**Hand-over after the visit to the pool retailer**

The customer sells above-ground and small in-ground pools. Owners clean the floor with a hand vacuum and give up after a month. He wants a cordless pool cleaning robot that is dropped in, crosses the floor by itself, picks up leaves and sand, and is lifted out.

- Volume: 60,000 a year.
- Pools: round, up to 7.3 m across and 3 m deep, chlorinated, 5 to 35 °C, in full sun.
- One charge lasts 90 minutes and covers the whole floor. At a wall the robot sets off again unaided, and not along the same line.
- It holds 0.5 kg of wet leaves. Sand of 0.2 mm stays in, also while it is lifted out. The owner empties it without tools.
- Size at most 440 x 360 x 330 mm; at most 3.2 kg dry, because children and older people carry it.
- People will lift it out full of water, by hand or with the customer's 6 mm cord. Each lifting place must carry 95 N. It should run empty within 20 seconds.
- Protection IP68 at 3 m. A 12 mm rod must not reach any driven part.
- It charges from the adaptor he already stocks: 8.4 V, 2 A, with two sprung contacts 10.4 mm apart, in a plug whose jaws close over a guide 34 mm wide.
- Cost: 45 euros ex works, packed. Above that he stays with the hand vacuum. He would rather lose a feature than the price.

For our side: we are a plastics moulder with a hand assembly line. The largest press closes with 500 tonnes, and we have no two-shot moulding.

# The design

**What the floor and the poolside ask**

A 7.3 m pool has 42 m² of floor. If I sweep a path 150 mm wide for 90 minutes, a perfect single pass needs 42 / (0.15 x 5,400) = 0.05 m/s. The tracks will cross at random, so I want about four times that, 0.2 m/s. At 3 m the water presses with 0.3 bar. The heaviest moment is at the poolside: some 6.6 litres of trapped water weigh 65 N and the robot 27 N, together 92 N.

**One motor to pump, drive and turn**

Suction needs a pump in any case. Driven wheels would add a geared motor, another shaft seal and a reversing circuit. I expect the robot to weigh about 6 N in water, so even with all of it on driven wheels, at a friction of 0.3, they pull 1.8 N. The pump's own outflow does nearly as well: 1 L/s through a nozzle of about 600 mm² gives 1,000 x 0.001² / 0.0006 = 1.7 N, of which I count on 1.6. At 45 euros the second motor goes, and the jet drives the robot.

The jet must then reverse at a wall. Two fixed nozzles with a valve between them need an actuator and something to sense the wall. Instead I put pump, motor and battery in a head that swivels on the cover. The nozzle's centre line passes about 20 mm beside the swivel axis, so the jet itself turns the head with 1.6 N x 20 mm, about 30 mN m. I estimate 7 mN m of friction, and 8 more for each kPa of suction. At full flow the head therefore turns up to nearly 3 kPa; a badly clogged filter will stall it and leave the robot at the wall. The suction with 0.5 kg of leaves must be measured; if it comes too near, the nozzle must aim further beside the axis. To keep friction low the head rests on an HDPE ring, on a bead only 57.6 to 60.4 mm across. Two steel bars of 95 g offset the head's air.

A polypropylene vane on the head's rim decides when it may turn. Under way the water lays it back 54° from upright, and an acetal pawl below it bears on a ridge of the cover. When the robot stops, the vane floats up and lifts the pawl. Over the ridge the pawl reaches 23.5 mm below its pin, and it is 7 mm thick; the ridge's top lies 18 mm below the pin. It lets go once the vane has risen by 49°, where 23.5 cos 49° + 3.5 sin 49° = 18. Half a turn on stands the second ridge.

So that the robot doesn't retrace its line, the single front wheel's axle is pivoted at one end. Drag rolls the free end along a slot: straight one way, turned the other. A pin in one of two holes limits it to 6° or 12°. With 285 mm of wheelbase the curves have radii of 2.7 or 1.3 m, which suits large and small pools.

**Water in, sand kept**

The mouth is 26 x 90 mm, so 1 L/s enters at about 0.43 m/s. Four TPE squeegees, angled both fore and aft because the robot runs both ways, funnel a 150 mm path toward it. Debris rises past a silicone flap into a well under a mesh dome, with about 3 litres of room. The weave is 180 µm. Heat-set cloth welded to a moulded PP frame rinses clean, where a loose bag would need a closure.

When the robot is lifted, two flaps under the belly uncover 28 slots of together 1,750 mm². Those under the debris have a mesh of the same cloth; the others lie on the filter's clean side, where leaves can't block them.

**Keeping 3 m of water out of the head**

The adaptor's 8.4 V means two lithium cells in series. The motor, a brushed 540 can, takes 14 W, or 1.9 A. One pair of 2 Ah cells would last 63 minutes; two pairs give 4 Ah and 2.1 hours. The motor gives 0.03 N m at 2,800 rpm, 8.8 W, straight to a 32 mm impeller, and its own sleeve bearings carry the shaft. The remaining 5 W is heat in a sealed room beside the cells. So the motor stands on an aluminium carrier whose spigot reaches through the deck into the pumped water. I have it turned, with the motor's seat and the seals' bore cut in one chucking, and hard anodised. Two lip seals with grease between them guard the shaft.

The shell closes on the deck with one O-ring, 2.5 mm squeezed to 1.9, or 24%. Without two-shot moulding, a seal moulded onto the shell would need a second mould and more handling. At 3 m the water pushes the deck up with 0.03 MPa x 8,900 mm² = 267 N, which shuts the joint but bows the deck. Ribs 6.5 mm high stiffen it, and the lamp's light pipe ends 3 mm above the board to leave room.

All wires stay on the deck's side: motor, pack and contact leads plug into one board on the pack's strap. The studs in the shell, two for charging and two that sense water, press on leaf springs, so the shell lifts off without a wire. None crosses the swivel. A magnet in the slider works a reed switch through the wall.

**Shells, presses and plastics**

At 60,000 a year nearly everything is moulded. The base covers 0.080 m²; at 40 MPa that asks 3.2 MN, about 325 tonnes, so it can be one piece. The cover, 0.083 m², needs about 340. Base and head are ASA for the sun, the cover is polycarbonate, and latches, fins and carrying wing are polypropylene, because they are strained in chlorinated water. Wheels are acetal on stainless pins. A sawn steel bar of 0.55 kg, in a welded dry pocket toward the rear wheels, keeps the robot down.

The wing is the hand grip; two 8 mm eyes on the head take the cord. From the cover the base hangs on two latches with two hooks each.

**Building and opening it**

The base is fitted with flaps, wheels and filter. The head is wired in the open, closed and air-tested; then its bottom plate goes on. The head drops into the cover, and a bayonet plate turned from below holds it. Cover onto base, latches on their pins, done. The owner opens two latches and lifts out the filter. For a new battery the head comes off the cover; four screws then free its bottom plate, and six behind it open the dry room.

**Check against the brief**

- Size: met, 399 x 322 x 298 mm over bracket, latches and switch knob.
- Mass: about 2.75 kg estimated; to be weighed.
- 90 minutes: met with new cells, 4 Ah / 1.9 A = 2.1 hours. Once over 29% of that is lost it falls short, so aged cells at 5 °C are to be tested.
- Whole floor: I expect 0.24 m/s; to be tested in a pool.
- Turning at walls, and leaving on a new line: to be tested. While the robot gathers speed the vane may still stand 34° up, and with all play taken up the pawl lets go at 43°. That margin is thin, so the 0.45 mm gap over the locking plate must be narrowed.
- 0.5 kg of leaves: about 3 litres of room; to be tested.
- Sand: the weave is finer than 0.2 mm; the flaps' tightness is to be tested, and so is the filter's seat, which needs a seal if sand passes.
- Emptying without tools: met, two hand latches free the cover and the filter lies loose.
- 95 N: to be tested. It covers the 92 N at rest, with hardly anything for a jerk. The cord pulls 48 mm behind the crown's two screws; if the crown tips on its nose, they share 95 x 127 / 79 = 153 N.
- Lifted with a jerk: missed. Snatched up, the full robot pulls with twice its weight, 2 x 92 = 184 N, and could drop on someone's feet; the model is laid out for 95 N only. The crown's two screws would then share 184 x 127 / 79 = 296 N, and they pull on the dry room's roof, which is 2.5 mm thick. Still to be worked out are a hold for the crown nearer its eyes, and the latches' hooks for a robot that hangs askew from the wing and loads them unevenly. Before release all that carries, from eyes and wing down to the latches, must be made to bear 184 N and be tested at it.
- Running empty: about 13 s estimated; to be tested.
- IP68: to be tested.
- Water at 35 °C: I expect the cells near 42 °C; to be tested. Charging is blocked above 45 °C.
- Chlorine and sun: to be tested, above all on the acetal wheels and pawl, which chlorine attacks; the cover needs a UV-stabilised grade.
- 12 mm rod: met for the impeller, the one part that the motor turns; the gaps are under 10 mm at the pump's eye and about 10.4 mm at the nozzle.
- Adaptor: met, contacts 10.4 mm apart, guide 34 mm wide.
- Presses and moulding: met for the base, about 325 of 500 tonnes at 40 MPa, and no piece needs two shots. For the cover the press suffices up to 59 MPa; polycarbonate can ask more, so its filling must be worked out and tested.
- 45 euros: not costed; this must be done before release, and a feature goes if the sum is higher. One motor, the jet-turned head, unpowered wheels and a wire-free shell serve it.

design.py (build123d, millimetres) builds the pieces and their assembly, and ends with product, the parts list, where each made piece names the folder of its shop programs. Its other words: bodies: what moves as one, the first standing still; joins: how the copies of a body hold; joints: a tree, each at 0 in the pose drawn; after: joints that move first; holds_by: the pair that keeps a setting, or hand, or load; lifts_off: kept on by its weight, or free to be pulled out; flexible: thin and springy; stops: copies that meet at the end of a range; rolls: how it runs on the floor; cables: drawn only; order: each copy with the way it comes from, and how far; show: about six seconds of the product at work; comes_out: pulls right out; along: threaded on before the wire is fixed; limbs: a latch, tab or flap that bends as part of its piece; yearly: how many are made in a year; spec: the ratings, loads, sizes and flows of such a product; drives: what moves each axis; tools: tool points with their payload. Part 1 of 3:

FILE: design.py
"""Cordless pool floor robot. A swivelling head pumps water up through a filter and out of a nozzle; the jet drives
the robot, and a floating vane lets the head make half a turn at each wall.
x runs toward the carrying wing, and the origin lies on the floor under the swivel. Plans are lists of corners (x, y, radius)."""

import math
from functools import cache

from build123d import *


WALL = 2.5
RIB = 1.6  # at its tip
DRAFT = 1
RIB_DRAFT = 0.6
BOSS_D, PILOT_D, CLEAR_D = 6.2, 2.3, 3.2  # for thread-forming screws 2.9
LEAD_IN, BARB = 0.4, 0.35
SCREW_HEAD, HEADED_EDGE_R = (5.5, 2.4), 0.5

# Base
BELLY_Z, WAIST_Z, RIM_Z = 15, 46, 65
FRONT_X, HALF_WIDTH = -180, 153
FRONT_CORNER, FRONT_SHOULDER = (FRONT_X, 48, 18), (-27, HALF_WIDTH, 7)
REAR_SHOULDER, REAR_CORNER, REAR_END = (71, HALF_WIDTH, 7), (150, 80, 14), (156, 0, 300)
BASE_PLAN = [FRONT_CORNER, FRONT_SHOULDER, REAR_SHOULDER, REAR_CORNER, REAR_END]
BASE_EDGE_R, BELLY_EDGE_R, SCOOP_R = 4, 2.5, 6
SIDE_CHAMFER_Z = 44
SCOOP_Z, SCOOP_SLOPE = 43, 44  # the sides are cut away so that the robot can leave the floor's edge
REAR_SCOOP_X, FRONT_SCOOP_X = 99, -62
TUNNEL = [(156, 45.5), (137, 36), (85, BELLY_Z)]  # x, z of the belly between the rear wheels
BRACKET_W, BRACKET_OUT, BRACKET_H = 56, 13, 14
BRACKET_SLOTS = [(-16.5, 16), (0, 11), (16.5, 16)]  # y, width
LOCATOR_PLACES = [(FRONT_CORNER, FRONT_SHOULDER, 0.2), (FRONT_CORNER, FRONT_SHOULDER, 0.62), (REAR_SHOULDER, REAR_CORNER, 0.36)]  # ribs that locate the cover
LOCATOR_H, LOCATOR_L = 4.5, 10

# Wheels
WHEEL_D, WHEEL_W, HUB_W, HUB_D = 43, 14, 16, 9
AXLE_Z, AXLE_D, AXLE_L, RUN_PLAY = WHEEL_D / 2, 4, 40, 0.25
AXLE_KNURL_L = 10  # at each end, where the bushes are pressed on
REAR_AXLE_X, TRACK_Y = 130, 85
FORK_X, FORK_W, FORK_NOSE_R = (82, 147.5), 42, 9
FORK_SHOULDER = [(0, 0), (2, 0.7), (4, 2.6), (7, 7), (10.5, 13)]  # rise over the waist, inset
WELL_ROOF = (5.5, 50)  # rise, lean
PROW_X, PROW_W, PROW_NOSE_R = (-178, -112), 82, 9  # the steering wheel's housing
WELL_X, WELL_W = (105.5, 144), 33.4
FORK_SLOT_W, FORK_SLOT_Z = 27, 41
BUSH_D, BUSH_FLANGE_D, BUSH_FLANGE_T, BUSH_L = 7, 10, 2, 12.3
BUSH_WAIST_Z = (BUSH_FLANGE_T - BUSH_L) / 2  # the bore is tightest here
KEYHOLE_W = 4.6
ROLLER_D, ROLLER_W = 20, 9
ROLLER_X, ROLLER_Y = -28, 108
SMALL_PIN_D, SMALL_PIN_L = 3, 16
ROLLER_Z = BELLY_Z - SMALL_PIN_D / 2 - 0.05
HOLDER_SCREWS = [(-9, -16), (9, -16)]  # from the roller, inboard

# Steering: the axle turns with the wheel's drag, so at each reversal its free end rolls along its slot, as far as the path pin lets it
STEER_X, STEER_PIVOT_Y, STEER_END_Y, STEER_AXLE_L = -155, 23, -33, 60
PIVOT_D, PIVOT_Z = 9, (BELLY_Z + 0.2, 30)
STEER_WELL_X, STEER_WELL_W = -123, 30
STEER_STEPS = [(6, -20), (12, -27)]  # angle and y of the path pin's two holes
PATH_PIN_D, PATH_PIN_HEAD, PATH_HOLE_D = 4, (9, 1.5), 4.2
PATH_KNOB_H, PATH_BARB_W, PATH_SLIT_W = 6.5, 1.8, 1.4
PATH_HOLES = [(STEER_X + (STEER_PIVOT_Y - y) * math.tan(math.radians(a)) + (AXLE_D + PATH_PIN_D + 0.1) / 2 / math.cos(math.radians(a)), y) for a, y in STEER_STEPS]
SPACER_L = 5
KEEPER_SCREWS = [(x, y) for x in (-164, -125) for y in (-33, 33)]

# Suction mouth, drain, squeegees and ballast
MOUTH_L, MOUTH_W, MOUTH_Z, CHIMNEY_Z = 26, 90, 10, 34
MOUTH_RIBS_Y, MOUTH_RIB_H = (-15, 15), 6  # they carry the shut flap when the robot is lifted out full
FLAP_T, FLAP_L, FLAP_W, FLAP_EDGE, FLAP_HOLE_D = 1, 44, 96, 4.5, 5.8
FLAP_SCREWS_Y, FLAP_SQUEEZE = (-36, 0, 36), 0.12
MOUTH_BAR_X, DRAIN_BARS_X = -22.5, (-31, -76)
WELL_DRAIN, TRAY_DRAIN = (-52, 24), (-107, 9)  # x and length of the slots under the debris and on the filter's clean side
DRAIN_W, DRAIN_PITCH, DRAIN_SLOTS = 4, 6, 14  # a full robot runs empty in about 13 s
DRAIN_MESH_PLAN = [(-15, -44, 2), (15, -44, 2), (15, 44, 2), (-15, 44, 2)]
WEEP_HOLES, WEEP_D = [(105, -40), (105, 40)], 4  # they drain the tray between the rear wheels
SQUEEGEE_AT, SQUEEGEE_ANGLE, SQUEEGEE_L = (34, 63), 38, 40
SQUEEGEE_ROOT, SQUEEGEE_LIP, SQUEEGEE_Z = (3, 6), 1.2, 3
BALLAST, BALLAST_X = (31.75, 100, 22.225), 62  # it sinks the robot, and lies toward the two rear wheels
HEAD_BALLAST, HEAD_BALLAST_Y = (19.05, 50, 12.7), 55.5  # two bars offset the head's air, so that the swivel runs light
BALLAST_PLAY, LID_T, LID_STEP = 0.25, 1.6, 1  # each bar is sealed in a pocket under a welded lid

# Filter
FILTER_PLAN = [(-95, 73, 44), (-38, 125, 44), (38, 125, 44), (95, 73, 44)]
FILTER_SEAT_Z, FILTER_T, FILTER_FLANGE, MESH_T = 60, 2, 8.5, 0.4
FILTER_ROWS = [(FILTER_SEAT_Z, 0), (78, 2.5), (91, 8), (100, 18), (105, 31), (106, 38)]  # z, inset
FILTER_RIB_W, FILTER_HOOP, FILTER_DISC_D, FILTER_SILL_Z = 8, (19, 30), 70, 66
POSTS = [(x, y) for x in (-104, 104) for y in (-62, 62)]
POST_D, POST_Z, POST_GUSSET = 10, FILTER_SEAT_Z + FILTER_T + 0.05, (5.5, 12)  # a gusset's reach at the foot and under the roof

# Cover
DOME_R, DOME_TOP_Z = 480, 131
NOSE_X, NOSE_Z = 210, 81
COVER_PLAN = [FRONT_CORNER, FRONT_SHOULDER, REAR_SHOULDER, (189, 44, 40), (NOSE_X, 0, 30)]
COVER_DRAFT, COVER_EDGE_R, FACET_EDGE_R = 2, 3.5, 6
FACET_Z, SIDE_LEAN, END_LEAN = (71, 86), 26, 22  # the facet's lower edge at the front and at the latch
SHOULDER_Z, SHOULDER_LEAN = 84, 30
COLLAR_D, COLLAR_Z, SWIVEL_BORE, SWIVEL_BOTTOM_Z = 112, 133.8, 62, 125
COLLAR_VENT_X, COLLAR_VENT_D = 46, 6  # at the cover's highest place, and wide enough to bubble empty
STOP_Y, STOP_Z, STOP_L, STOP_T = 114.5, 127, 46, 3.6
RAMP_X, RAMP_Z = (-35, -68), 118.5
VENT_D, VENTS = 3, [(-70, 92), (-28, 128), (78, 120), (-56, 58), (62, 62)]
WALL_RIBS = [(FRONT_CORNER, FRONT_SHOULDER, t) for t in (0.1, 0.3, 0.5, 0.72)] + [(REAR_SHOULDER, REAR_CORNER, t) for t in (0.2, 0.55, 0.85)]
END_RIBS_Y, NOSE_RIBS_Y = (-18, 18), (-42, -14, 14, 42)

# Latches
LATCH_X, LATCH_W, LATCH_Z, LATCH_PLAY = 23, 76, (47, 95.5), 1
LATCH_FACE = [(44, 152), (52, 156.6), (62, 158.2), (78, 158), (96, 157)]  # z, y at its sides
LATCH_CROWN, LATCH_ARCH, LATCH_BACK_Y = 2.5, 4, 144
LATCH_TOP_FALL, FINGER_LIP = 14, (2.5, 0.7)  # degrees; height and rise of the bead along the lower edge
NOTCH_Y, NOTCH_LEAN = 143, 7.5
DISH_R, DISH_Z, DISH_LEAN = 45, 52, 13  # room for a finger under the latch
HINGE_Y, HINGE_Z, HINGE_PIN_X = 147.5, 82, 28.5
LEDGE_W, LEDGE_FALL, LIP_Y, LIP_Z = 60, 45, (148, 150), 55.5
HOOK_X, HOOK_W, HOOK_T, HOOK_PLAY, HOOK_RAMP = 22, 10, 3, 0.4, (2, 0.8)
TONGUE_W, TONGUE_T, TONGUE_ROOT_Y, CATCH_H, CATCH_ANGLE = 20, 1.2, 156.4, 0.8, 50
LATCH_OPEN, TONGUE_BEND = 20, 8

# Fins and carrying wing
PLATE_T, FIN_T, FIN_Y = 2.5, 2.8, 38
FIN_PLATE_PLAN = [(-166, 0, 60), (-161, 41, 14), (-116, 69, 6), (-110, 62, 3), (-107, 43, 2), (-67, 41.5, 1), (-67, 34.5, 1), (-107, 33, 2)]
# Between radii 95 and 123 the low ribs of fins and legs are left out, so that the pawl passes at any angle of the vane
OUTER_FIN = [(-110.5, 100, 0), (-132, 169, 7), (-146, 167, 12), (-155, 138, 60), (-158, 100, 0)]  # x, z, radius
FIN_RIB = [(-69, 100, 0), (-69, 127.5, 0), (-84, 129.4, 4), (-93, 100, 0)]
MIDDLE_FIN = [(-119.5, 98, 0), (-136, 169, 8), (-153, 167, 14), (-161, 136, 60), (-163.5, 98, 0)]
FIN_SCREWS = [(x, y) for x in (-118, -150) for y in (-19, 19)]
WING_PLATE_PLAN = [(114, 33, 2), (78, 34.5, 1), (78, 41.5, 1), (112, 43, 2), (116, 96, 3), (150, 71, 30), (183, 41, 30), (201, 0, 26)]
WING_PLAN = [(138, 0, 8), (124.5, 39, 2), (133, 45.5, 4), (170, 44, 30), (193, 22, 30), (205, 0, 18)]
WING_FRONT, WING_RISE, WING_T = (128, 156), 13, 3.8  # x, z of its top; degrees
OUTER_LEG = [(112.5, 98, 0), (124.5, 157, 0), (152, 163, 0), (167, 96, 0)]
MIDDLE_LEG = [(130, 88, 0), (136.3, 160, 0), (180, 170, 0), (198, 88, 0)]
GUSSET = [(124.5, 38.5), (152, 61)]  # its foot, from the leg outward
GUSSET_TOP_L = 10
WING_SCREWS = [(128, -68), (128, 68), (172, 19), (172, -19)]
PLATE_BOSS_L = 7
LEG_BLEND_R = 4

# Head
HEAD_R, TAIL_X, TAIL_Y = 80, -90, 25
DECK_Z, SEAM_GAP = 160, 0.5
SPLIT_Z, SPLIT_TILT = 150.5, 4  # between head base and bottom plate, on the axis
SKIRT_ROWS = [(DECK_Z + SEAM_GAP, 0), (172, 1.6), (182, 4), (191, 7.2), (199, 11)]  # z, inset
SHOULDER_ROWS = [(-105, 180, 154), (-60, 186, 159), (-10, 193, 165), (30, 195, 162), (55, 195.5, 151), (90, 196, 128)]  # x, z in the middle, z at the side
CAN_X, CAN_FOOT, CAN_LEAN = -12, (184, 54.5), 6.7  # z, radius; degrees
SEAM_Z, SEAM_SLOPE, SEAM_X, SEAM_HALF = 237, 0.52, (77, -72), 53  # the seam falls toward the nose
BAND_H, STEP_H, HEAD_BLEND_R = 5.5, 6.5, 3
FLARE_FOOT = (40, 193, -57, 252, 43)  # nose x, z; back x, z; half width
ROOF_Z, CAN_DOME = 272, [(200, -10, 48, 44), (272, -17, 36, 31)]  # z, centre x, half length, half width
CROWN_TOP_Z = 291
CROWN_ROWS = [(74.5, 214, -71.3, 277.6, 52.6), (67, 236, -69.5, 280.6, 50.6), (54, 258, -66, 284.4, 46.8),  # nose x, z; back x, z; half width
              (37, 275, -61, 287.8, 40.6), (19, 286, -55, 290.1, 32), (1, CROWN_TOP_Z, -49, CROWN_TOP_Z, 21)]
SCALLOP = [(-80, 27, 274), (-28, 33, 272), (30, 27, 285)]  # x, y, z of its floor
EYE_X, EYE_DROP, EYE_D, EYE_BORE, EYE_OUT, EYE_TURN = -50, 2.5, 13, 8, 2, 34
CROWN_VENTS = [(x, s * y) for x, y in ((-44, 17), (-30, 20), (-16, 20), (-3, 21), (-41, 31)) for s in (-1, 1)] + [(26, 0)]
SHOULDER_VENTS = [(x, s * y) for x, y in ((56, 29), (31, 47), (-32, 58)) for s in (-1, 1)]
SHOULDER_VENT_Z = 193  # the vents pass right through the shoulder, and end under the collar
RIM_NOTCHES, RIM_NOTCH_D = (0, 59, 118, 242, 301), 3.6
LUG_Y, LUG_X, LUG_Z = (12.5, 17), -85, (205, 195)
CONTACTS = [(x, y, z) for x, z in ((-67.5, 200), (-68.6, 191)) for y in (-5.2, 5.2)]  # two charging pads over two water electrodes
STUD_D, STUD_L, STUD_HEAD, STUD_LAND = 2.4, 8.5, (6.4, 1.2), (3, 1.9)  # the seal passes over the knurled shank and sits on the smooth land
STUD_SEAL_CORD, STUD_SEAL_SEAT, STUD_KNURL = 1.5, (5.3, 2.5), (3, 6.5)
LEAF_T, LEAF_W, LEAF_CORNER_R, LEAF_TAIL, LEAF_EYE = 0.3, 6, 1, 9.5, (7.5, 1.4)  # a leaf spring bears on each stud; its lead is soldered into the eye
LEAF_FLATS, LEAF_BENDS = (4.5, 12, 2.8), ((25, 1), (-65, 1.5))  # from the screw to the tip; angle and inner radius
LEAF_FREE = 6  # degrees further than it sits: 1.3 mm and 2.3 N at the stud
CROWN_TABS = [0, 62, -62]
SHELL_SCREWS = [(CAN_X + 61.5 * math.cos(a * math.pi / 3), 61.5 * math.sin(a * math.pi / 3)) for a in range(6)]
SEAL_BORE, SEAL_CORD, SEAL_SQUEEZED, SEAL_GROOVE_W, SEAL_GROOVE_H = 104, 2.5, 1.9, 3.4, 4.5
SEAL_R = (SEAL_BORE + SEAL_CORD) / 2
DECK_VENTS = [(x, s * y) for x, y in ((62, 18), (-67, 36)) for s in (-1, 1)]  # outside the seal; they let the air out from under the deck
DECK_RIB_H = 6.5  # ribs stiffen the deck against 3 m of water

# Switch and lamp
SLIDER_X, SLIDER_TRAVEL, SLIDER_PAD, KNOB_H = -33.5, 6, (15, 11.4), 7
BEZEL_W, BEZEL_H = 1.6, 0.6
FLUTE_X, FLUTE_Y, FLUTE_L, FLUTE_R, FLUTE_END_R, FLUTE_DEPTH = -27, 12, 41, 5, 3.7, 0.9
SLIDER_PLATE, SLIDER_T = (28, 17), 1.8
SLIDER_Z = CROWN_TOP_Z - WALL - 0.15
REED_X = SLIDER_X
MAGNET, MAGNET_X, MAGNET_Z = (2, 5, 5), REED_X - SLIDER_TRAVEL - 2.5, ROOF_Z + 0.6  # its poles lie along the reed
DETENT_X, DETENT_Y, DETENT_ARM, DETENT_BEND = SLIDER_X - 7, 12.5, (18, 1.9), 8  # nub; middle, length and width of the arm; degrees
NUB_H, NUB_FLANK, TOOTH_FLANK = 2.7, 48, 38  # the tooth spans the whole travel, so the slider snaps to either end, with 7 N
WINDOW_X, WINDOW, WINDOW_Z, WINDOW_FLOOR_Z = -2, (27, 9.6), 292, 285.5
CROWN_SCREWS = [(WINDOW_X, -8.3), (WINDOW_X, 8.3)]
WINDOW_CATCH_Z, WINDOW_CATCH_W = 288, 6
PIPE_D, PIPE_STUB = 4, 3  # its stub under the roof stays clear of the lamp when deep water bows the deck up

# Pump and swivel
FLOOR_Z, FLOOR_R = 136, 75
PLATE_SCREWS = [(72 * math.cos(a), 72 * math.sin(a)) for a in (math.radians(45 + 90 * k) for k in range(4))]
CUP_D, CUP_Z = 10.4, 144
FLOOR_DRAINS = [-72, -18, 18, 72]
VOLUTE = [(-96, 14, 0), (-21, 5, 3), (-10.2, 28, 20), (34, 28, 31), (34, -40, 36.5), (-12, -40, 60), (-96, -18, 0)]  # the jet passes beside the axis and turns the head
GUARD_X, GUARD_Z = (-84, -64), 153  # two vanes aim the jet and keep fingers from the impeller
EYE_OF_PUMP_D, NECK_D, NECK_WALL, NECK_Z = 26, 56, 3.5, 114
EYE_GUARD_Z = FLOOR_Z - 3  # a cross over the eye leaves openings under 10 across
BAYONET_Z, BAYONET_X, BAYONET_ENTRY_X, BAYONET_TURN, LOCK_LUG_ANGLE = (118.4, 121.6), 12, 2.5, 31, 14
LOCK_D, LOCK_Z, RING_D = 80, SWIVEL_BOTTOM_Z - 0.45, 78
THRUST_D, THRUST_H = (57.6, 60.4), 0.4  # the head rests on this narrow bead, so that suction brakes it little
IMPELLER_D, IMPELLER_Z, IMPELLER_H, IMPELLER_HUB_L, BLADES = 32, 156.5, 17, 7.5, 5
MOTOR_Z, MOTOR_D, MOTOR_L, MOTOR_PILOT, MOTOR_SCREW_Y = 171, 35.8, 50, (13, 4.5), 12.5  # can size 540
SHAFT_D, SHAFT_L, SHAFT_FLAT, MOTOR_CAP_L, TERMINAL_Y, TERMINAL_L = 3.175, 27.5, 2.7, 7, 11.8, 6
SHAFT_THREAD_D, SHAFT_THREAD_L, NUT_AF, NUT_H = 3, 5.8, 5.5, (2.4, 4)  # M3, with a lock nut ISO 10511; the thread ends just inside the hub, so the nut can't draw the impeller onto the carrier
BOSS_Z = 168  # carrier and strap stand on the deck's bosses
CARRIER_D, CARRIER_T, CARRIER_SCREW_R, MOTOR_HOLE_D = 50, MOTOR_Z - BOSS_Z, 21.5, 3.4
CARRIER_SCREWS = [(CARRIER_SCREW_R * math.cos(a * math.tau / 3), CARRIER_SCREW_R * math.sin(a * math.tau / 3)) for a in range(3)]
SPIGOT_D, SPIGOT_L, SPIGOT_BORE, SPIGOT_BOSS_Z = 17.85, MOTOR_Z - DECK_Z + WALL, 17.95, 165.2  # it reaches through the deck into the pump's water
SPIGOT_SEAL, SPIGOT_GROOVE, SPIGOT_GROOVE_AT = (14.5, 2), (14.9, 2.65), 11.4  # O-ring; root and width; its lower flank under the motor's face
PILOT_SEAT, SHAFT_HOLE_D = (MOTOR_PILOT[0] + 0.15, MOTOR_PILOT[1] + 0.1), 4.4
LIP_SEAL_D, LIP_SEAL_W = 10, 4  # two in a row, with grease between them
LIP_SEAL_DEPTH = PILOT_SEAT[1] + 2 * LIP_SEAL_W
PACK_X, PACK_T, PACK_W, PACK_H = -35.3, 18.6, 74, 68  # four cells 18650 in a row, 8 mm from the motor
STRAP_W, STRAP_T, STRAP_GAP, STRAP_Z = 56, 2, PACK_T + 0.8, DECK_Z + PACK_H + 2
STRAP_SCREWS = [(x, s * y) for x, y in ((-51.5, CARRIER_SCREWS[1][1]), (-18.5, 30)) for s in (-1, 1)]
EAR_W, ARM_W, STRAP_NOTCH_W = 9, 8, 24  # of the strap
PAD_PLAN, PAD_T = [(-7, -25, 2), (7, -25, 2), (7, 25, 2), (-7, 25, 2)], 3
DESICCANT, DESICCANT_AT = (22, 12, 5), (-3, 36)

# Board
BOARD_X, BOARD_Z, BOARD_T = -17, 263.5, 1.6  # it stands on the pack's strap; its chips face the roof, its sockets hang under it
BOARD_PLAN = [(-29, 12, 2), (-17, 23, 2), (17, 23, 2), (29, 12, 2)]
BOARD_HOLES = [(-12, -18), (12, 18)]
JST_VH = {"name": "VH", "amps": 10, "pitch": 3.96, "end": 2.9, "depth": 9.7, "height": 11, "floor": 3.2, "mated": 16.5, "pin": 1.5, "hole": 1.7, "pegs": [(1.5, 3.4, 1.45)]}
JST_XH = {"name": "XH", "amps": 3, "pitch": 2.5, "end": 2.45, "depth": 5.75, "height": 7, "floor": 2, "mated": 9.8, "pin": 0.8, "hole": 0.95, "pegs": []}
SOCKETS = {"Pack": (3, JST_VH, -3, 0, 90), "Motor": (2, JST_VH, 22, 0, 90), "Contact": (4, JST_XH, -16, 11, 0)}  # ways, series, x, y, turn
POWER_WIRE_D, SIGNAL_WIRE_D = 1.6, 1.3

# Vane
VANE_X, VANE_Z, VANE_LAID, VANE_SWING = -8, 145, 54, 90
BEARING_D, BEARING_Y = 21, (77, 89.5)
VANE_HUB_D, VANE_HUB_Y = 16, (85, 109.5, 114)
VANE_PIN_D, VANE_PIN_L, VANE_PIN_HEAD, VANE_KNURL_L, VANE_THRUST_Y = 4, 25, (7, 1.5), 9, 91.6
BLADE_PLAN = [(0, -113.5, 0), (36, -117, 30), (52, -128, 10), (120, -127, 32), (137, -90, 40), (132, -47, 16),
              (85, -62, 120), (36, -76, 80), (12, -90.5, 0), (0, -90.5, 0)]  # along the blade, y, radius
BLADE_T, BLADE_R, BLADE_MID_Y = 2.4, 220, -100
VANE_LUG_ANGLE = 24
PAWL_T = 7
PAWL_PLAN = [(-109.6, 147.5, 0), (-115.5, 147.5, 1.5), (-120, 132, 10), (-118.5, 120.5, 0.8), (-110.5, 122.5, 0.8),
             (-109.5, 126, 0.8), (-97, 125.7, 0.8), (-109.6, 136.5, 6)]
PAWL_CORE = [(-111.5, 145.6, 0.6), (-114, 145.6, 0.6), (-117.9, 132, 6), (-116.8, 123, 0.6),
             (-112.2, 124.3, 0.6), (-111, 128, 0.6), (-102.9, 127.8, 0.6), (-111.6, 135.4, 4)]  # y, z, radius
PEG_D, PEG_L, PEG_GRIP = 3.1, 7.1, 5


ON_FLOOR = (Align.CENTER, Align.CENTER, Align.MIN)
HANGING = (Align.CENTER, Align.CENTER, Align.MAX)
FAR = 500


def slope(degrees):
    return math.tan(math.radians(degrees))


def toward(degrees):
    return Vector(math.cos(math.radians(degrees)), math.sin(math.radians(degrees)))


def whole(half):
    """A plan from its +y half."""
    return half + [(x, -y, r) for x, y, r in reversed(half) if y]


def oblong(x0, x1, y0, y1, r=0):
    return [(x0, y0, r), (x1, y0, r), (x1, y1, r), (x0, y1, r)]


def outline(plan, inset=0, z=0):
    """The face of a plan, set in on all sides, at a height."""
    points = [Vector(x, y, z) for x, y, _ in plan]
    hand = math.copysign(1, sum(a.cross(b).Z for a, b in zip(points, points[1:] + points[:1])))
    corners = []
    for k, point in enumerate(points):
        a, b = (point - points[k - 1]).normalized(), (points[(k + 1) % len(points)] - point).normalized()
        point += Vector(0, 0, hand).cross(a + b) * (inset / (1 + a.dot(b)))
        radius = plan[k][2] and max(plan[k][2] - math.copysign(1, hand * a.cross(b).Z) * inset, 0.6)
        reach = radius * slope(a.get_angle(b) / 2)
        corners.append((point - a * reach, a, point + b * reach))
    edges = []
    for (start, way, end), (following, _, _) in zip(corners, corners[1:] + corners[:1]):
        if (end - start).length > 1e-6:
            edges.append(Edge.make_tangent_arc(start, way, end))
        if (following - end).length > 1e-6:
            edges.append(Edge.make_line(end, following))
    return Face(Wire(edges))


def lofted(faces, ruled=True):
    return Solid.make_loft([face.outer_wire() for face in faces], ruled)


def prism(plan, z0, z1, inset=0, draft=0):
    """A plan raised from z0 to z1, narrowing on the way by the draft."""
    face = outline(plan, inset, z0)
    return lofted([face, outline(plan, inset + abs(z1 - z0) * slope(draft), z1)]) if draft else Solid.extrude(face, (0, 0, z1 - z0))


def peg(x, y, root, tip, d, draft=RIB_DRAFT):
    """A boss or core pin along z, of diameter d at its tip."""
    place, length = Plane((x, y, root), z_dir=(0, 0, tip - root)), abs(tip - root)
    return Solid.make_cone(d / 2 + length * slope(draft), d / 2, length, place) if draft else Solid.make_cylinder(d / 2, length, place)


def rod(start, way, length, d, draft=0):
    """The same in any direction."""
    return Plane(start, z_dir=way) * peg(0, 0, 0, length, d, draft)


def rib(a, b, root, tip, thick=RIB):
    """A rib along z between two points, of that thickness at its tip."""
    a, b = Vector(*a), Vector(*b)
    side = Vector(0, 0, 1).cross(b - a).normalized() * (thick / 2)
    return prism([(p.X, p.Y, 0) for p in (a + side, b + side, b - side, a - side)], tip, root, draft=-RIB_DRAFT)


def beyond(point, normal, inset=0):
    """All that lies past a plane, which is set back by inset."""
    normal = Vector(normal).normalized()
    return Plane(Vector(point) - normal * inset, z_dir=normal) * Solid.make_box(2 * FAR, 2 * FAR, FAR, Plane((-FAR, -FAR, 0)))


def above(z):
    return beyond((0, 0, z), (0, 0, 1))


def below(z):
    return beyond((0, 0, z), (0, 0, -1))


def cut_blended(form, cutters, radius, between=(-FAR, FAR)):
    """A form less its cutters, with a blend on the new edges that lie between two heights."""
    for cutter in cutters:
        cut = form - cutter
        form = cut.fillet(radius, new_edges(form, cutter, combined=cut).filter_by_position(Axis.Z, *between)) if radius else cut
    return form


def broad_edges(plate):
    """The edges round the two broad faces of a plate."""
    return [edge for face in plate.faces().sort_by(SortBy.AREA)[-2:] for edge in face.edges()]


def pair(shape):
    """A feature on the +y side and its image."""
    return [shape, shape.mirror(Plane.XZ)]


def facing(a, b, rise=0):
    """The outward normal of the +y wall from corner a to corner b, tipped up by an angle."""
    flat = Vector(a[1] - b[1], b[0] - a[0]).normalized()
    return flat * math.cos(math.radians(rise)) + Vector(0, 0, math.sin(math.radians(rise)))


def on_wall(a, b, part, inset):
    point = Vector(*a[:2]) * (1 - part) + Vector(*b[:2]) * part - facing(a, b) * inset
    return point.X, point.Y


def pilot(x, y, mouth, bottom):
    """The hole for a thread-forming screw, with its lead-in."""
    way = math.copysign(1, bottom - mouth)
    return peg(x, y, bottom, mouth, PILOT_D, -RIB_DRAFT).fuse(peg(x, y, mouth, mouth + way * (LEAD_IN + 0.1), PILOT_D - 0.2, 45))


def ring(outer, inner, root, tip, x=0, y=0):
    """A round wall along z, of these diameters at its tip."""
    return peg(x, y, root, tip, outer).cut(peg(x, y, root, tip, inner, -RIB_DRAFT))


# ---------------------------------------------------------------- base

SQUEEGEE_PLACES = [Location((sx * SQUEEGEE_AT[0], sy * SQUEEGEE_AT[1], BELLY_Z), (0, 0, sx * sy * SQUEEGEE_ANGLE)) for sx in (-1, 1) for sy in (-1, 1)]
HOLDER_PLACES = [Location((ROLLER_X, ROLLER_Y, BELLY_Z)), Location((ROLLER_X, -ROLLER_Y, BELLY_Z), (0, 0, 180))]
HOLDER_HOLES = [(ROLLER_X + x, s * (ROLLER_Y + y)) for x, y in HOLDER_SCREWS for s in (-1, 1)]
TRAY_Z = BELLY_Z + WALL
BALLAST_PLACE = Location((BALLAST_X, 0, TRAY_Z))
HEAD_BALLAST_PLACES = [Location((0, s * HEAD_BALLAST_Y, FLOOR_Z + WALL), (0, 0, 90)) for s in (-1, 1)]


def bar_plan(bar):
    """The room for a ballast bar."""
    x, y = (size / 2 + BALLAST_PLAY for size in bar[:2])
    return oblong(-x, x, -y, y, 0.6)


def pocket_top(bar):
    return bar[2] + LID_STEP + 0.1


def ballast_pocket(bar):
    """The wall round a ballast bar that stands on z = 0."""
    top = pocket_top(bar)
    return prism(bar_plan(bar), top, -1, -RIB - top * slope(RIB_DRAFT), -RIB_DRAFT) - prism(bar_plan(bar), -1, top, draft=-RIB_DRAFT)


def latch_notch(inset):
    """The recess for a latch in the base's +y side."""
    half = LATCH_W / 2 + LATCH_PLAY
    notch = prism(oblong(LATCH_X - half, LATCH_X + half, NOTCH_Y, NOTCH_Y + 40), RIM_Z + 2, BELLY_Z, -inset, -DRAFT)
    return notch.fuse(peg(LATCH_X, NOTCH_Y + DISH_R, BELLY_Z, DISH_Z, 2 * (DISH_R + inset), DISH_LEAN))


def over_ledge(depth):
    """All that lies over the slanted top of the +y ledge, set in by a depth. The slant swings a hanging latch out as the cover comes down."""
    return beyond((0, NOTCH_Y + 0.3, RIM_Z), (0, slope(LEDGE_FALL), 1), depth)


def scoop(side, end, inset):
    """A hollow in the hull between two slanted planes."""
    wedge = beyond(*side, inset) & beyond(*end, inset)
    return pair(wedge.fillet(SCOOP_R + inset, wedge.edges().sort_by_distance((0, 0, SCOOP_Z))[:1]))


@cache
def hull(inset):
    """The base's faceted hull; with an inset, the room in it."""
    foot, plan = BELLY_Z - 8, whole(BASE_PLAN)
    blank = prism(plan, RIM_Z + 1, foot, inset, DRAFT) if inset else lofted([outline(plan, abs(z - WAIST_Z) * slope(a), z) for z, a in ((foot, 1.5), (WAIST_Z, 0), (RIM_Z, 0.75))])
    rear = scoop(((*REAR_SHOULDER[:2], SCOOP_Z), facing(REAR_SHOULDER, REAR_CORNER, -SCOOP_SLOPE)), ((REAR_SCOOP_X, 0, SCOOP_Z), (1, 0, -1.15)), inset)
    front = scoop(((*FRONT_SHOULDER[:2], SCOOP_Z), facing(FRONT_CORNER, FRONT_SHOULDER, -SCOOP_SLOPE)), ((FRONT_SCOOP_X, 0, SCOOP_Z), (-1, 0, -0.6)), inset)
    blank = cut_blended(blank, pair(beyond((0, HALF_WIDTH, SIDE_CHAMFER_Z), (0, 1, -1.04), inset)), 0 if inset else BASE_EDGE_R, (foot + 1, RIM_Z))
    with BuildPart() as form:
        add(cut_blended(blank, rear + front, 0 if inset else BASE_EDGE_R - 0.5, (foot + 1, RIM_Z)))
        add(below(BELLY_Z + inset), mode=Mode.SUBTRACT)
        if not inset:
            fillet(form.faces().sort_by(Axis.Z)[0].edges(), BELLY_EDGE_R)
    return form.part


def fork(inset):
    """The housing of the +y rear wheel."""
    sides = *FORK_X, TRACK_Y - FORK_W / 2, TRACK_Y + FORK_W / 2
    with BuildPart() as form:
        add(prism(oblong(*sides, 4), WAIST_Z, BELLY_Z + inset, inset, DRAFT))
        if not inset:
            add(lofted([outline(oblong(*sides, 4 + 1.2 * step), step, WAIST_Z + rise) for rise, step in FORK_SHOULDER], False))
            with BuildSketch(Plane.XZ):
                with Locations((FORK_X[1], BELLY_Z)):
                    Rectangle(2 * FORK_NOSE_R, 2 * FORK_NOSE_R)
                with Locations((FORK_X[1] - FORK_NOSE_R, BELLY_Z + FORK_NOSE_R)):
                    Circle(FORK_NOSE_R + 0.2, mode=Mode.SUBTRACT)
            extrude(amount=FAR, both=True, mode=Mode.SUBTRACT)
    return form.part


def prow(inset):
    """The housing of the steering wheel."""
    with BuildPart() as form:
        add(prism(oblong(*PROW_X, -PROW_W / 2, PROW_W / 2, 12), WAIST_Z - 1, BELLY_Z + inset, inset, DRAFT))
        fillet(form.edges().group_by(Axis.Z)[0], PROW_NOSE_R - 3 - inset)
    return form.part


def pocket(plan, top, inset):
    """A pocket in the belly; with an inset, its wall as well."""
    return prism(plan, top + inset, BELLY_Z - 2, -inset, -DRAFT)


@cache
def base_form(inset):
    """The base's outside; with an inset, the room in it."""
    half = TRACK_Y - FORK_W / 2 + 0.5
    (x0, z0), (x1, z1), (x2, z2) = TUNNEL
    tunnel = prism(oblong(0, NOSE_X, -half, half), RIM_Z, 0, -inset, -DRAFT)
    with BuildPart() as form:
        add(hull(inset))
        add(tunnel & beyond((x0, 0, z0), (z0 - z1, 0, x1 - x0), inset), mode=Mode.SUBTRACT)
        add(tunnel & beyond((x1, 0, z1), (z1 - z2, 0, x2 - x1), inset), mode=Mode.SUBTRACT)
        add([*pair(fork(inset)), prow(inset)])
        add(pair(latch_notch(inset)), mode=Mode.SUBTRACT)
        well = oblong(*WELL_X, TRACK_Y - WELL_W / 2, TRACK_Y + WELL_W / 2, 1)
        roof = prism(well, WAIST_Z + 0.4 * inset, WAIST_Z + WELL_ROOF[0] + inset, -inset, WELL_ROOF[1])
        add(pair(pocket(well, WAIST_Z - 0.6 * inset, inset).fuse(roof)), mode=Mode.SUBTRACT)
        if inset:  # walls the fork's slot off from the tray
            add(pair(pocket(oblong(WELL_X[1] - 6, NOSE_X, TRACK_Y - WELL_W / 2 + 0.2, TRACK_Y + FORK_SLOT_W / 2), FORK_SLOT_Z + 0.3, inset)), mode=Mode.SUBTRACT)
        add(pocket(oblong(FRONT_X - 10, STEER_WELL_X, -STEER_WELL_W / 2, STEER_WELL_W / 2, 3), WAIST_Z, inset), mode=Mode.SUBTRACT)
        half = AXLE_D / 2 + 0.15
        add(pocket(oblong(STEER_X - half - 0.4, STEER_X + half + 2, 0, STEER_PIVOT_Y, 1), AXLE_Z + half + 0.5, inset), mode=Mode.SUBTRACT)
        add(pocket(oblong(STEER_X - half, PATH_HOLES[-1][0] + 6, STEER_END_Y - 0.8, 0, 0.7), AXLE_Z + AXLE_D / 2 + 0.1, inset), mode=Mode.SUBTRACT)
        half = ROLLER_D / 2 + 1.2
        add(pair(pocket(oblong(ROLLER_X - half, ROLLER_X + half, ROLLER_Y - ROLLER_W / 2 - 0.8, ROLLER_Y + ROLLER_W / 2 + 0.8, 1), ROLLER_Z + half, inset)), mode=Mode.SUBTRACT)
    return form.part


def mouth(grow, top=CHIMNEY_Z):
    return prism(oblong(-MOUTH_L / 2, MOUTH_L / 2, -MOUTH_W / 2, MOUTH_W / 2, 4), top, MOUTH_Z - 1, -grow, -DRAFT)


def make_base():
    socket = oblong(-SQUEEGEE_L / 2 - 0.2, SQUEEGEE_L / 2 + 0.2, 0.2 - SQUEEGEE_ROOT[0] / 2, SQUEEGEE_ROOT[0] / 2 - 0.2)
    from_below = HOLDER_HOLES + KEEPER_SCREWS + [(x, y) for x in DRAIN_BARS_X for y in FLAP_SCREWS_Y]
    with BuildPart() as inside:  # all that stands in the tray
        add(prism(whole(FILTER_PLAN), FILTER_SEAT_Z, BELLY_Z, -6, -RIB_DRAFT))  # wall of the debris well
        add(prism(whole(FILTER_PLAN), FILTER_SEAT_Z, BELLY_Z, -6 + RIB, RIB_DRAFT), mode=Mode.SUBTRACT)
        add(mouth(WALL - 0.3))
        add(rib((MOUTH_BAR_X, FLAP_SCREWS_Y[0]), (MOUTH_BAR_X, FLAP_SCREWS_Y[-1]), BELLY_Z, CHIMNEY_Z))
        add([peg(MOUTH_BAR_X, y, BELLY_Z, CHIMNEY_Z, BOSS_D) for y in FLAP_SCREWS_Y])
        add([peg(x, y, BELLY_Z, BELLY_Z + 10.5, BOSS_D) for x, y in from_below])
        add(peg(STEER_X, STEER_PIVOT_Y, BELLY_Z, PIVOT_Z[1] + WALL, PIVOT_D + 2 * WALL - 0.4))
        add([place * prism(socket, SQUEEGEE_ROOT[1] + 2, 0, -2, -DRAFT) for place in SQUEEGEE_PLACES])
        for a, b, part in LOCATOR_PLACES:
            add(pair(rib(on_wall(a, b, part, 0), on_wall(a, b, part, LOCATOR_L), BELLY_Z, RIM_Z + LOCATOR_H)))
        clear_of_cover = prism(whole(BASE_PLAN), RIM_Z, RIM_Z + LOCATOR_H, WALL + 0.4, 10)
        add(base_form(WALL / 2).cut(above(RIM_Z)).fuse(clear_of_cover), mode=Mode.INTERSECT)
    with BuildPart() as base:
        add(base_form(0))
        add(prism(oblong(FRONT_X - BRACKET_OUT, FRONT_X + 2, -BRACKET_W / 2, BRACKET_W / 2, 3), WAIST_Z, WAIST_Z + BRACKET_H, draft=DRAFT))  # bracket for a clip-on accessory
        for y, width in BRACKET_SLOTS:
            add(prism(oblong(FRONT_X - BRACKET_OUT + 3, FRONT_X - 0.4, y - width / 2, y + width / 2, 1), WAIST_Z + BRACKET_H, WAIST_Z, draft=DRAFT), mode=Mode.SUBTRACT)
        ledge = prism(oblong(LATCH_X - LEDGE_W / 2, LATCH_X + LEDGE_W / 2, NOTCH_Y - 1.5, LIP_Y[1] + 0.15), RIM_Z, LIP_Z, draft=DRAFT)
        groove = prism(oblong(LATCH_X - LEDGE_W / 2 + 2, LATCH_X + LEDGE_W / 2 - 2, NOTCH_Y - 0.25, LIP_Y[0]), LIP_Z, RIM_Z - WALL, draft=DRAFT)
        add(pair(ledge - over_ledge(0) - (groove - over_ledge(2))))
        add(base_form(WALL), mode=Mode.SUBTRACT)
        add(inside.part)
        add(prism(oblong(-MOUTH_L / 2, MOUTH_L / 2, -MOUTH_W / 2, MOUTH_W / 2, 4), BELLY_Z + 1, MOUTH_Z, -WALL, DRAFT))  # lip of the mouth
        add(mouth(0), mode=Mode.SUBTRACT)
        add([rib((-MOUTH_L / 2 - 1, y), (MOUTH_L / 2 + 1, y), CHIMNEY_Z, CHIMNEY_Z - MOUTH_RIB_H) for y in MOUTH_RIBS_Y])
        slot = oblong(WELL_X[1] - 12, FORK_X[1] + 8, TRACK_Y - FORK_SLOT_W / 2, TRACK_Y + FORK_SLOT_W / 2)
        add(pair(prism(slot, FORK_SLOT_Z, BELLY_Z - 1, draft=-DRAFT)), mode=Mode.SUBTRACT)
        add(pair(rod((REAR_AXLE_X, TRACK_Y - FORK_W / 2 - 1, AXLE_Z), (0, 1, 0), FORK_W + 2, BUSH_D + 0.1)), mode=Mode.SUBTRACT)
        keyhole = oblong(REAR_AXLE_X - KEYHOLE_W / 2, REAR_AXLE_X + KEYHOLE_W / 2, TRACK_Y - FORK_W / 2 - 1, TRACK_Y + FORK_W / 2 + 1)
        add(pair(prism(keyhole, AXLE_Z, BELLY_Z - 1, draft=-DRAFT)), mode=Mode.SUBTRACT)
        add(peg(STEER_X, STEER_PIVOT_Y, BELLY_Z, PIVOT_Z[1] + 0.1, PIVOT_D + RUN_PLAY), mode=Mode.SUBTRACT)
        add([pilot(x, y, BELLY_Z, BELLY_Z + 8.5) for x, y in from_below], mode=Mode.SUBTRACT)
        add([pilot(MOUTH_BAR_X, y, CHIMNEY_Z, TRAY_Z + 1) for y in FLAP_SCREWS_Y], mode=Mode.SUBTRACT)
        add(BALLAST_PLACE * ballast_pocket(BALLAST))
        add([place * prism(socket, SQUEEGEE_ROOT[1], 0, draft=-RIB_DRAFT) for place in SQUEEGEE_PLACES], mode=Mode.SUBTRACT)
        add([peg(x, y, BELLY_Z, CHIMNEY_Z, WEEP_D, 0) for x, y in WEEP_HOLES], mode=Mode.SUBTRACT)
        with BuildSketch(Plane.XY.offset(BELLY_Z)):  # drain slots
            for x, length in (WELL_DRAIN, TRAY_DRAIN):
                with Locations((x, 0)), GridLocations(1, DRAIN_PITCH, 1, DRAIN_SLOTS):
                    SlotOverall(length, DRAIN_W)
        extrude(amount=WALL, mode=Mode.SUBTRACT)
    return base.part


def wheel(diameter, width, hub_w, hub_d, bore, rim):
    """A dished wheel about z, with a crowned tread."""
    r, web = diameter / 2, WALL / 2
    with BuildPart() as part:
        with BuildSketch(Plane.XZ):
            with BuildLine():
                Polyline((r, 0), (bore / 2, 0), (bore / 2, hub_w / 2 - LEAD_IN), (bore / 2 + LEAD_IN, hub_w / 2), (hub_d / 2 - 0.2, hub_w / 2),
                         (hub_d / 2, web), (r - rim, web), (r - rim + 0.3, width / 2), (r - rim / 2 + 0.2, width / 2))
                ThreePointArc((r - rim / 2 + 0.2, width / 2), (r - rim / 7, width / 4), (r, 0))
            make_face()
            mirror(about=Plane.XZ)
        revolve(axis=Axis.Z)
    return part.part


def make_wheel():
    return wheel(WHEEL_D, WHEEL_W, HUB_W, HUB_D, AXLE_D + RUN_PLAY, 3.6)


def make_roller():
    return wheel(ROLLER_D, ROLLER_W - 1, ROLLER_W, 7, SMALL_PIN_D + RUN_PLAY, 2.6)


def make_axle_bush():
    with BuildPart() as bush:
        Cylinder(BUSH_FLANGE_D / 2, BUSH_FLANGE_T, align=ON_FLOOR)
        fillet(bush.edges().group_by(Axis.Z)[-1], 0.8)
        add(peg(0, 0, 0, -BUSH_L, BUSH_D - 0.25))
        add([peg(0, 0, end, BUSH_WAIST_Z, AXLE_D - 0.15) for end in (BUSH_FLANGE_T, -BUSH_L)], mode=Mode.SUBTRACT)  # it tapers from both ends
        chamfer(bush.edges().group_by(Axis.Z)[0], 0.3)
    return bush.part


def make_rear_axle():
    with BuildPart() as axle:
        Cylinder(AXLE_D / 2, AXLE_L, align=ON_FLOOR)
        chamfer(axle.edges().filter_by(GeomType.CIRCLE), LEAD_IN)
    return axle.part


def make_axle_spacer():
    with BuildPart() as spacer:
        add([peg(0, 0, 0, end * SPACER_L / 2, HUB_D) for end in (-1, 1)])
        Cylinder((AXLE_D + RUN_PLAY) / 2, SPACER_L, mode=Mode.SUBTRACT)
        chamfer(spacer.edges().group_by(Axis.Z)[0] + spacer.edges().group_by(Axis.Z)[-1], LEAD_IN)
    return spacer.part


def make_steering_pivot():  # its origin is on the axle
    foot, top = (z - AXLE_Z for z in PIVOT_Z)
    with BuildPart() as post:
        add(peg(0, 0, foot, top, PIVOT_D))
        chamfer(post.edges().group_by(Axis.Z)[-1], LEAD_IN)
        add([peg(0, 0, end, math.copysign(AXLE_D / 2 + 1.3, end), PIVOT_D - 3.6, DRAFT) for end in (foot, top)], mode=Mode.SUBTRACT)
        add(rod((0, -PIVOT_D, 0), (0, 1, 0), 2 * PIVOT_D, AXLE_D + RUN_PLAY), mode=Mode.SUBTRACT)
    return post.part


def make_axle_keeper():
    top = AXLE_Z - AXLE_D / 2 - 0.2
    x0, x1, half = KEEPER_SCREWS[0][0] - 4.5, STEER_WELL_X + 8, KEEPER_SCREWS[-1][1] + 4.5
    with BuildPart() as keeper:
        add(prism(oblong(x0, x1, -half, half, 5), BELLY_Z - WALL, BELLY_Z))
        add(prism(oblong(FRONT_X, STEER_WELL_X, -STEER_WELL_W / 2, STEER_WELL_W / 2, 3), BELLY_Z - WALL, BELLY_Z), mode=Mode.SUBTRACT)
        add(rib((STEER_X - 1.5, STEER_END_Y + 3.5), (PATH_HOLES[-1][0] - 2.5, STEER_END_Y + 3.5), BELLY_Z, top, 2))  # carries the axle's free end off the floor
        add([peg(x, y, BELLY_Z, top, PATH_HOLE_D + 3.2) for x, y in PATH_HOLES])
        add([peg(x, y, BELLY_Z - WALL, top, PATH_HOLE_D, 0) for x, y in PATH_HOLES], mode=Mode.SUBTRACT)
        add([peg(x, y, BELLY_Z - WALL, BELLY_Z, CLEAR_D, 0) for x, y in KEEPER_SCREWS], mode=Mode.SUBTRACT)
    return keeper.part


def make_path_pin():  # its split tip snaps over the keeper's boss, and it is pulled out by its waisted knob
    r, (head_d, head_h), crest = PATH_PIN_D / 2, PATH_PIN_HEAD, PATH_HOLE_D / 2 + BARB
    grip, tip, rim = AXLE_Z - AXLE_D / 2 - BELLY_Z + WALL - 0.2, AXLE_Z + 1.5 - BELLY_Z + WALL, head_d / 2
    with BuildPart() as pin:
        with BuildSketch(Plane.XZ):
            knob = [(0, -PATH_KNOB_H - 0.1), (rim - 0.5, -PATH_KNOB_H), (rim, 0.5 - PATH_KNOB_H), (rim, head_h - PATH_KNOB_H), (r + 0.5, head_h + 0.1 - PATH_KNOB_H),
                    (r, head_h + 0.6 - PATH_KNOB_H), (r, -head_h - 0.6), (r + 0.5, -head_h - 0.1), (rim, -head_h), (rim, -0.05)]
            Polygon(*knob, (r, 0), (r, tip - 0.8), (r - 0.5, tip), (0, tip + 0.05), align=None)
        revolve(axis=Axis.Z)
        with BuildPart(mode=Mode.PRIVATE) as barbs:  # so narrow that the slit lets them into the hole
            with BuildSketch(Plane.XZ):
                Polygon((0, grip), (r - 0.1, grip - 0.1), (crest, grip + crest - r), (crest, grip + 0.6), (r - 0.1, grip + 1.8), (0, grip + 1.8), align=None)
            revolve(axis=Axis.Z)
            Box(head_d, PATH_BARB_W, 2 * tip, mode=Mode.INTERSECT)
        add(barbs.part)
        add(across(oblong(-PATH_SLIT_W / 2, PATH_SLIT_W / 2, 0.3, tip + 1, 0.65), -head_d, head_d), mode=Mode.SUBTRACT)
    return pin.part


def pin_slot():
    half = SMALL_PIN_D / 2 + 0.05
    return prism(oblong(-half, half, -SMALL_PIN_L / 2 - 0.2, SMALL_PIN_L / 2 + 0.2), -2 * half, 0, draft=-RIB_DRAFT)


def make_roller_holder():  # its origin is on the belly, over the roller
    half, depth = SMALL_PIN_D / 2 + 0.05, SMALL_PIN_D + 0.1
    with BuildPart() as holder:
        add(prism(oblong(-14.5, 14.5, HOLDER_SCREWS[0][1] - 5, SMALL_PIN_L / 2 + 2.5, 4), 0, -WALL))
        add(prism(oblong(-half - 2.2, half + 2.2, -SMALL_PIN_L / 2 - 2.3, SMALL_PIN_L / 2 + 2.3, 1), -WALL, -depth - 2, draft=4))
        add(pin_slot(), mode=Mode.SUBTRACT)
        add(prism(oblong(-ROLLER_D / 2 - 1, ROLLER_D / 2 + 1, -ROLLER_W / 2 - 0.3, ROLLER_W / 2 + 0.3, 1), 0, -depth - 3, draft=-DRAFT), mode=Mode.SUBTRACT)
        add([peg(x, y, 0, -WALL, CLEAR_D, 0) for x, y in HOLDER_SCREWS], mode=Mode.SUBTRACT)
    return holder.part


FLAP_PLAN = oblong(-FLAP_EDGE - 1.5, FLAP_L - FLAP_EDGE - 1.5, -FLAP_W / 2, FLAP_W / 2, 3)


def make_flap():
    with BuildPart() as flap:
        add(prism(FLAP_PLAN, 0, FLAP_T))
        with Locations(*[(0, y) for y in FLAP_SCREWS_Y]):
            Hole(FLAP_HOLE_D / 2)
    return flap.part


def make_flap_bar():
    with BuildPart() as bar:
        with BuildSketch():
            RectangleRounded(2 * FLAP_EDGE, FLAP_W - 2, 2)
        extrude(amount=WALL)
        add([peg(0, y, 0, FLAP_SQUEEZE - FLAP_T, FLAP_HOLE_D - 0.3, DRAFT) for y in FLAP_SCREWS_Y])  # the screws clamp through these collars, which set the flap's squeeze
        add([peg(0, y, -FLAP_T, WALL, CLEAR_D, DRAFT) for y in FLAP_SCREWS_Y], mode=Mode.SUBTRACT)
    return bar.part


def make_drain_mesh():  # keeps the sand in while the water runs out
    with BuildPart() as mesh:
        add(prism(DRAIN_MESH_PLAN, 0, MESH_T))
    return mesh.part


def make_squeegee():
    (thick, deep), drop = SQUEEGEE_ROOT, BELLY_Z - SQUEEGEE_Z
    with BuildPart() as blade:
        with BuildSketch(Plane.YZ):
            barbs = [(thick / 2 + out, deep - down - step) for down in (1.6, 3.8) for out, step in ((0.2, 0), (-0.1, 0.1))]
            half = [(thick / 2 - 0.5, deep), *barbs, (thick / 2, 0), (SQUEEGEE_LIP / 2 + 0.2, -3), (SQUEEGEE_LIP / 2, -drop)]
            Polygon(*[(-y, z) for y, z in half], *reversed(half), align=None)
        extrude(amount=SQUEEGEE_L / 2, both=True)
    return blade.part


def ballast_bar(bar):
    with BuildPart() as weight:
        Box(*bar, align=ON_FLOOR)
    return weight.part

def ballast_lid(bar):
    """Its origin is under the bar. Its step locates it in the pocket; the energy director is drawn melted down."""
    top = pocket_top(bar)
    widening = (top + 1) * slope(RIB_DRAFT)
    with BuildPart() as lid:
        add(prism(bar_plan(bar), top, top + LID_T, -RIB - widening, DRAFT))
        add(prism(bar_plan(bar), top, top - LID_STEP, 0.1 - widening, 10))
    return lid.part


def make_ballast():
    return ballast_bar(BALLAST)


def make_ballast_lid():
    return ballast_lid(BALLAST)


def make_head_ballast():
    return ballast_bar(HEAD_BALLAST)


def make_head_ballast_lid():
    return ballast_lid(HEAD_BALLAST)


# ---------------------------------------------------------------- filter


@cache
def filter_dome(inset, foot=FILTER_SEAT_Z):
    """The filter's dome, set in along its normal."""
    faces = []
    for k, (z, step) in enumerate(FILTER_ROWS):
        (z0, s0), (z1, s1) = FILTER_ROWS[max(k - 1, 0)], FILTER_ROWS[min(k + 1, len(FILTER_ROWS) - 1)]
        lean = math.pi / 2 if k == len(FILTER_ROWS) - 1 else math.atan2(s1 - s0, z1 - z0)
        faces.append(outline(whole(FILTER_PLAN), step + inset * math.cos(lean), z - inset * math.sin(lean) if k else foot))
    return lofted(faces, False)


@cache
def filter_windows():
    """The openings between sill, ribs, hoop and centre disc."""
    top = FILTER_ROWS[-1][0] + 4
    with BuildPart() as windows:
        add(prism(whole(FILTER_PLAN), FILTER_SILL_Z, top, -3))
        add(prism(whole(FILTER_PLAN), FILTER_SILL_Z, top, FILTER_HOOP[0] - 0.6, DRAFT), mode=Mode.SUBTRACT)
        add(prism(whole(FILTER_PLAN), top - 20, top, FILTER_HOOP[1], -DRAFT))
        add(peg(0, 0, FILTER_SILL_Z, top, FILTER_DISC_D, DRAFT), mode=Mode.SUBTRACT)
        add([rib((-1.2 * x, -1.2 * y), (1.2 * x, 1.2 * y), FILTER_SEAT_Z, top, FILTER_RIB_W - 0.6) for x, y, _ in FILTER_PLAN], mode=Mode.SUBTRACT)
    return windows.part


def make_filter_frame():
    plan = whole(FILTER_PLAN)
    with BuildPart() as frame:
        add([prism(plan, FILTER_SEAT_Z, FILTER_SEAT_Z + rise, -FILTER_FLANGE, DRAFT) for rise in (-4, FILTER_T)])
        add([peg(x, y, FILTER_SEAT_Z, FILTER_SEAT_Z + FILTER_T, POST_D + 4, 0) for x, y in POSTS])  # the cover's posts hold it down here
        add(prism(plan, FILTER_SEAT_Z, FILTER_SEAT_Z - 4, -6.4, -4), mode=Mode.SUBTRACT)
        add(filter_dome(0))
        add(filter_dome(FILTER_T), mode=Mode.SUBTRACT)
        add(filter_windows(), mode=Mode.SUBTRACT)
    return frame.part


def make_filter_mesh():  # a 180 micrometre weave of PP, drawn as a closed sheet
    with BuildPart() as mesh:
        add(filter_dome(FILTER_T))
        add(filter_dome(FILTER_T + MESH_T), mode=Mode.SUBTRACT)
    return mesh.part


# ---------------------------------------------------------------- cover


def dome(inset):
    """The ball of which the cover's top is a part."""
    return Solid.make_sphere(DOME_R - inset, Plane((0, 0, DOME_TOP_Z - DOME_R), x_dir=(0, 0, -1), z_dir=(1, 0, 0)))


def dome_z(x, y):
    return DOME_TOP_Z - DOME_R + math.sqrt(DOME_R**2 - x * x - y * y)


def under_nose():
    """What is cut from the cover's skirt where it overhangs the base, to make a grip."""
    return beyond((REAR_CORNER[0], 0, RIM_Z), (NOSE_Z - RIM_Z, 0, REAR_CORNER[0] - NOSE_X))


@cache
def cover_form(inset):
    """The cover's outside; with an inset, the room in it."""
    half = LATCH_W / 2 + LATCH_PLAY + inset
    foot = RIM_Z - bool(inset)
    a, b = Vector(*FRONT_CORNER[:2], FACET_Z[0]), Vector(*FRONT_SHOULDER[:2], FACET_Z[1])
    facets = pair(beyond((0, HALF_WIDTH - 1, SHOULDER_Z), (0, 1, slope(SHOULDER_LEAN)), inset))
    facets += pair(beyond(a, (b - a).cross(facing(FRONT_CORNER, FRONT_SHOULDER, SIDE_LEAN - 90)), inset))
    facets.append(beyond((FRONT_X, 0, FACET_Z[0]), (-1, 0, slope(END_LEAN)), inset))
    blank = cut_blended(prism(whole(COVER_PLAN), foot, DOME_TOP_Z + 1, inset + 0.25, COVER_DRAFT), facets, 0 if inset else FACET_EDGE_R, (foot, DOME_TOP_Z))
    with BuildPart() as form:
        add(blank)
        add(dome(inset), mode=Mode.INTERSECT)
        if not inset:
            fillet(form.faces().filter_by(GeomType.SPHERE).sort_by(SortBy.AREA)[-1].edges(), COVER_EDGE_R)
        recess = prism(oblong(LATCH_X - half, LATCH_X + half, 100, FAR), RIM_Z - 2, DOME_TOP_Z, draft=-0.75) & beyond((0, NOTCH_Y, RIM_Z), (0, 1, slope(NOTCH_LEAN)), inset)
        add(pair(recess), mode=Mode.SUBTRACT)
        add(peg(0, 0, RIM_Z + 50, COLLAR_Z - inset, COLLAR_D - 2 * inset, 6))
    return form.part


def plate_foot(x, y):
    """The height at which a boss of the fin plate or the wing stands in its cup."""
    return round(dome_z(x, y) - PLATE_BOSS_L, 1)


def stop_ridges():
    """The ridge that the pawl bears on, and the low one before it, which the hanging pawl clears by 2."""
    x, low = VANE_X + PAWL_T / 2 + 0.1, dome_z(STOP_L, STOP_Y) - 8
    stop = rib((x, -STOP_Y), (x + STOP_L, -STOP_Y), low, STOP_Z, STOP_T) - beyond((x + 5, 0, STOP_Z), (STOP_Z - dome_z(x + STOP_L, STOP_Y), 0, STOP_L - 6))
    ramp = rib((RAMP_X[0], -STOP_Y), (RAMP_X[1], -STOP_Y), low, RAMP_Z, STOP_T) - beyond((RAMP_X[0] - 2, 0, RAMP_Z), (dome_z(RAMP_X[1], STOP_Y) - RAMP_Z, 0, RAMP_X[0] - RAMP_X[1] - 3))
    return [Rot(Z=turn) * ridge for ridge in (stop, ramp) for turn in (0, 180)]


def post_gussets(x, y):
    """Four gussets that tie a post to the roof."""
    foot, reach = POST_GUSSET
    cross = [rib(Vector(x, y) - toward(a) * reach, Vector(x, y) + toward(a) * reach, DOME_TOP_Z, POST_Z, 1.2) for a in (45, 135)]
    taper = Solid.make_cone(foot, reach, dome_z(x, y) + 3 - POST_Z, Plane((x, y, POST_Z)))
    return [web & taper for web in cross]
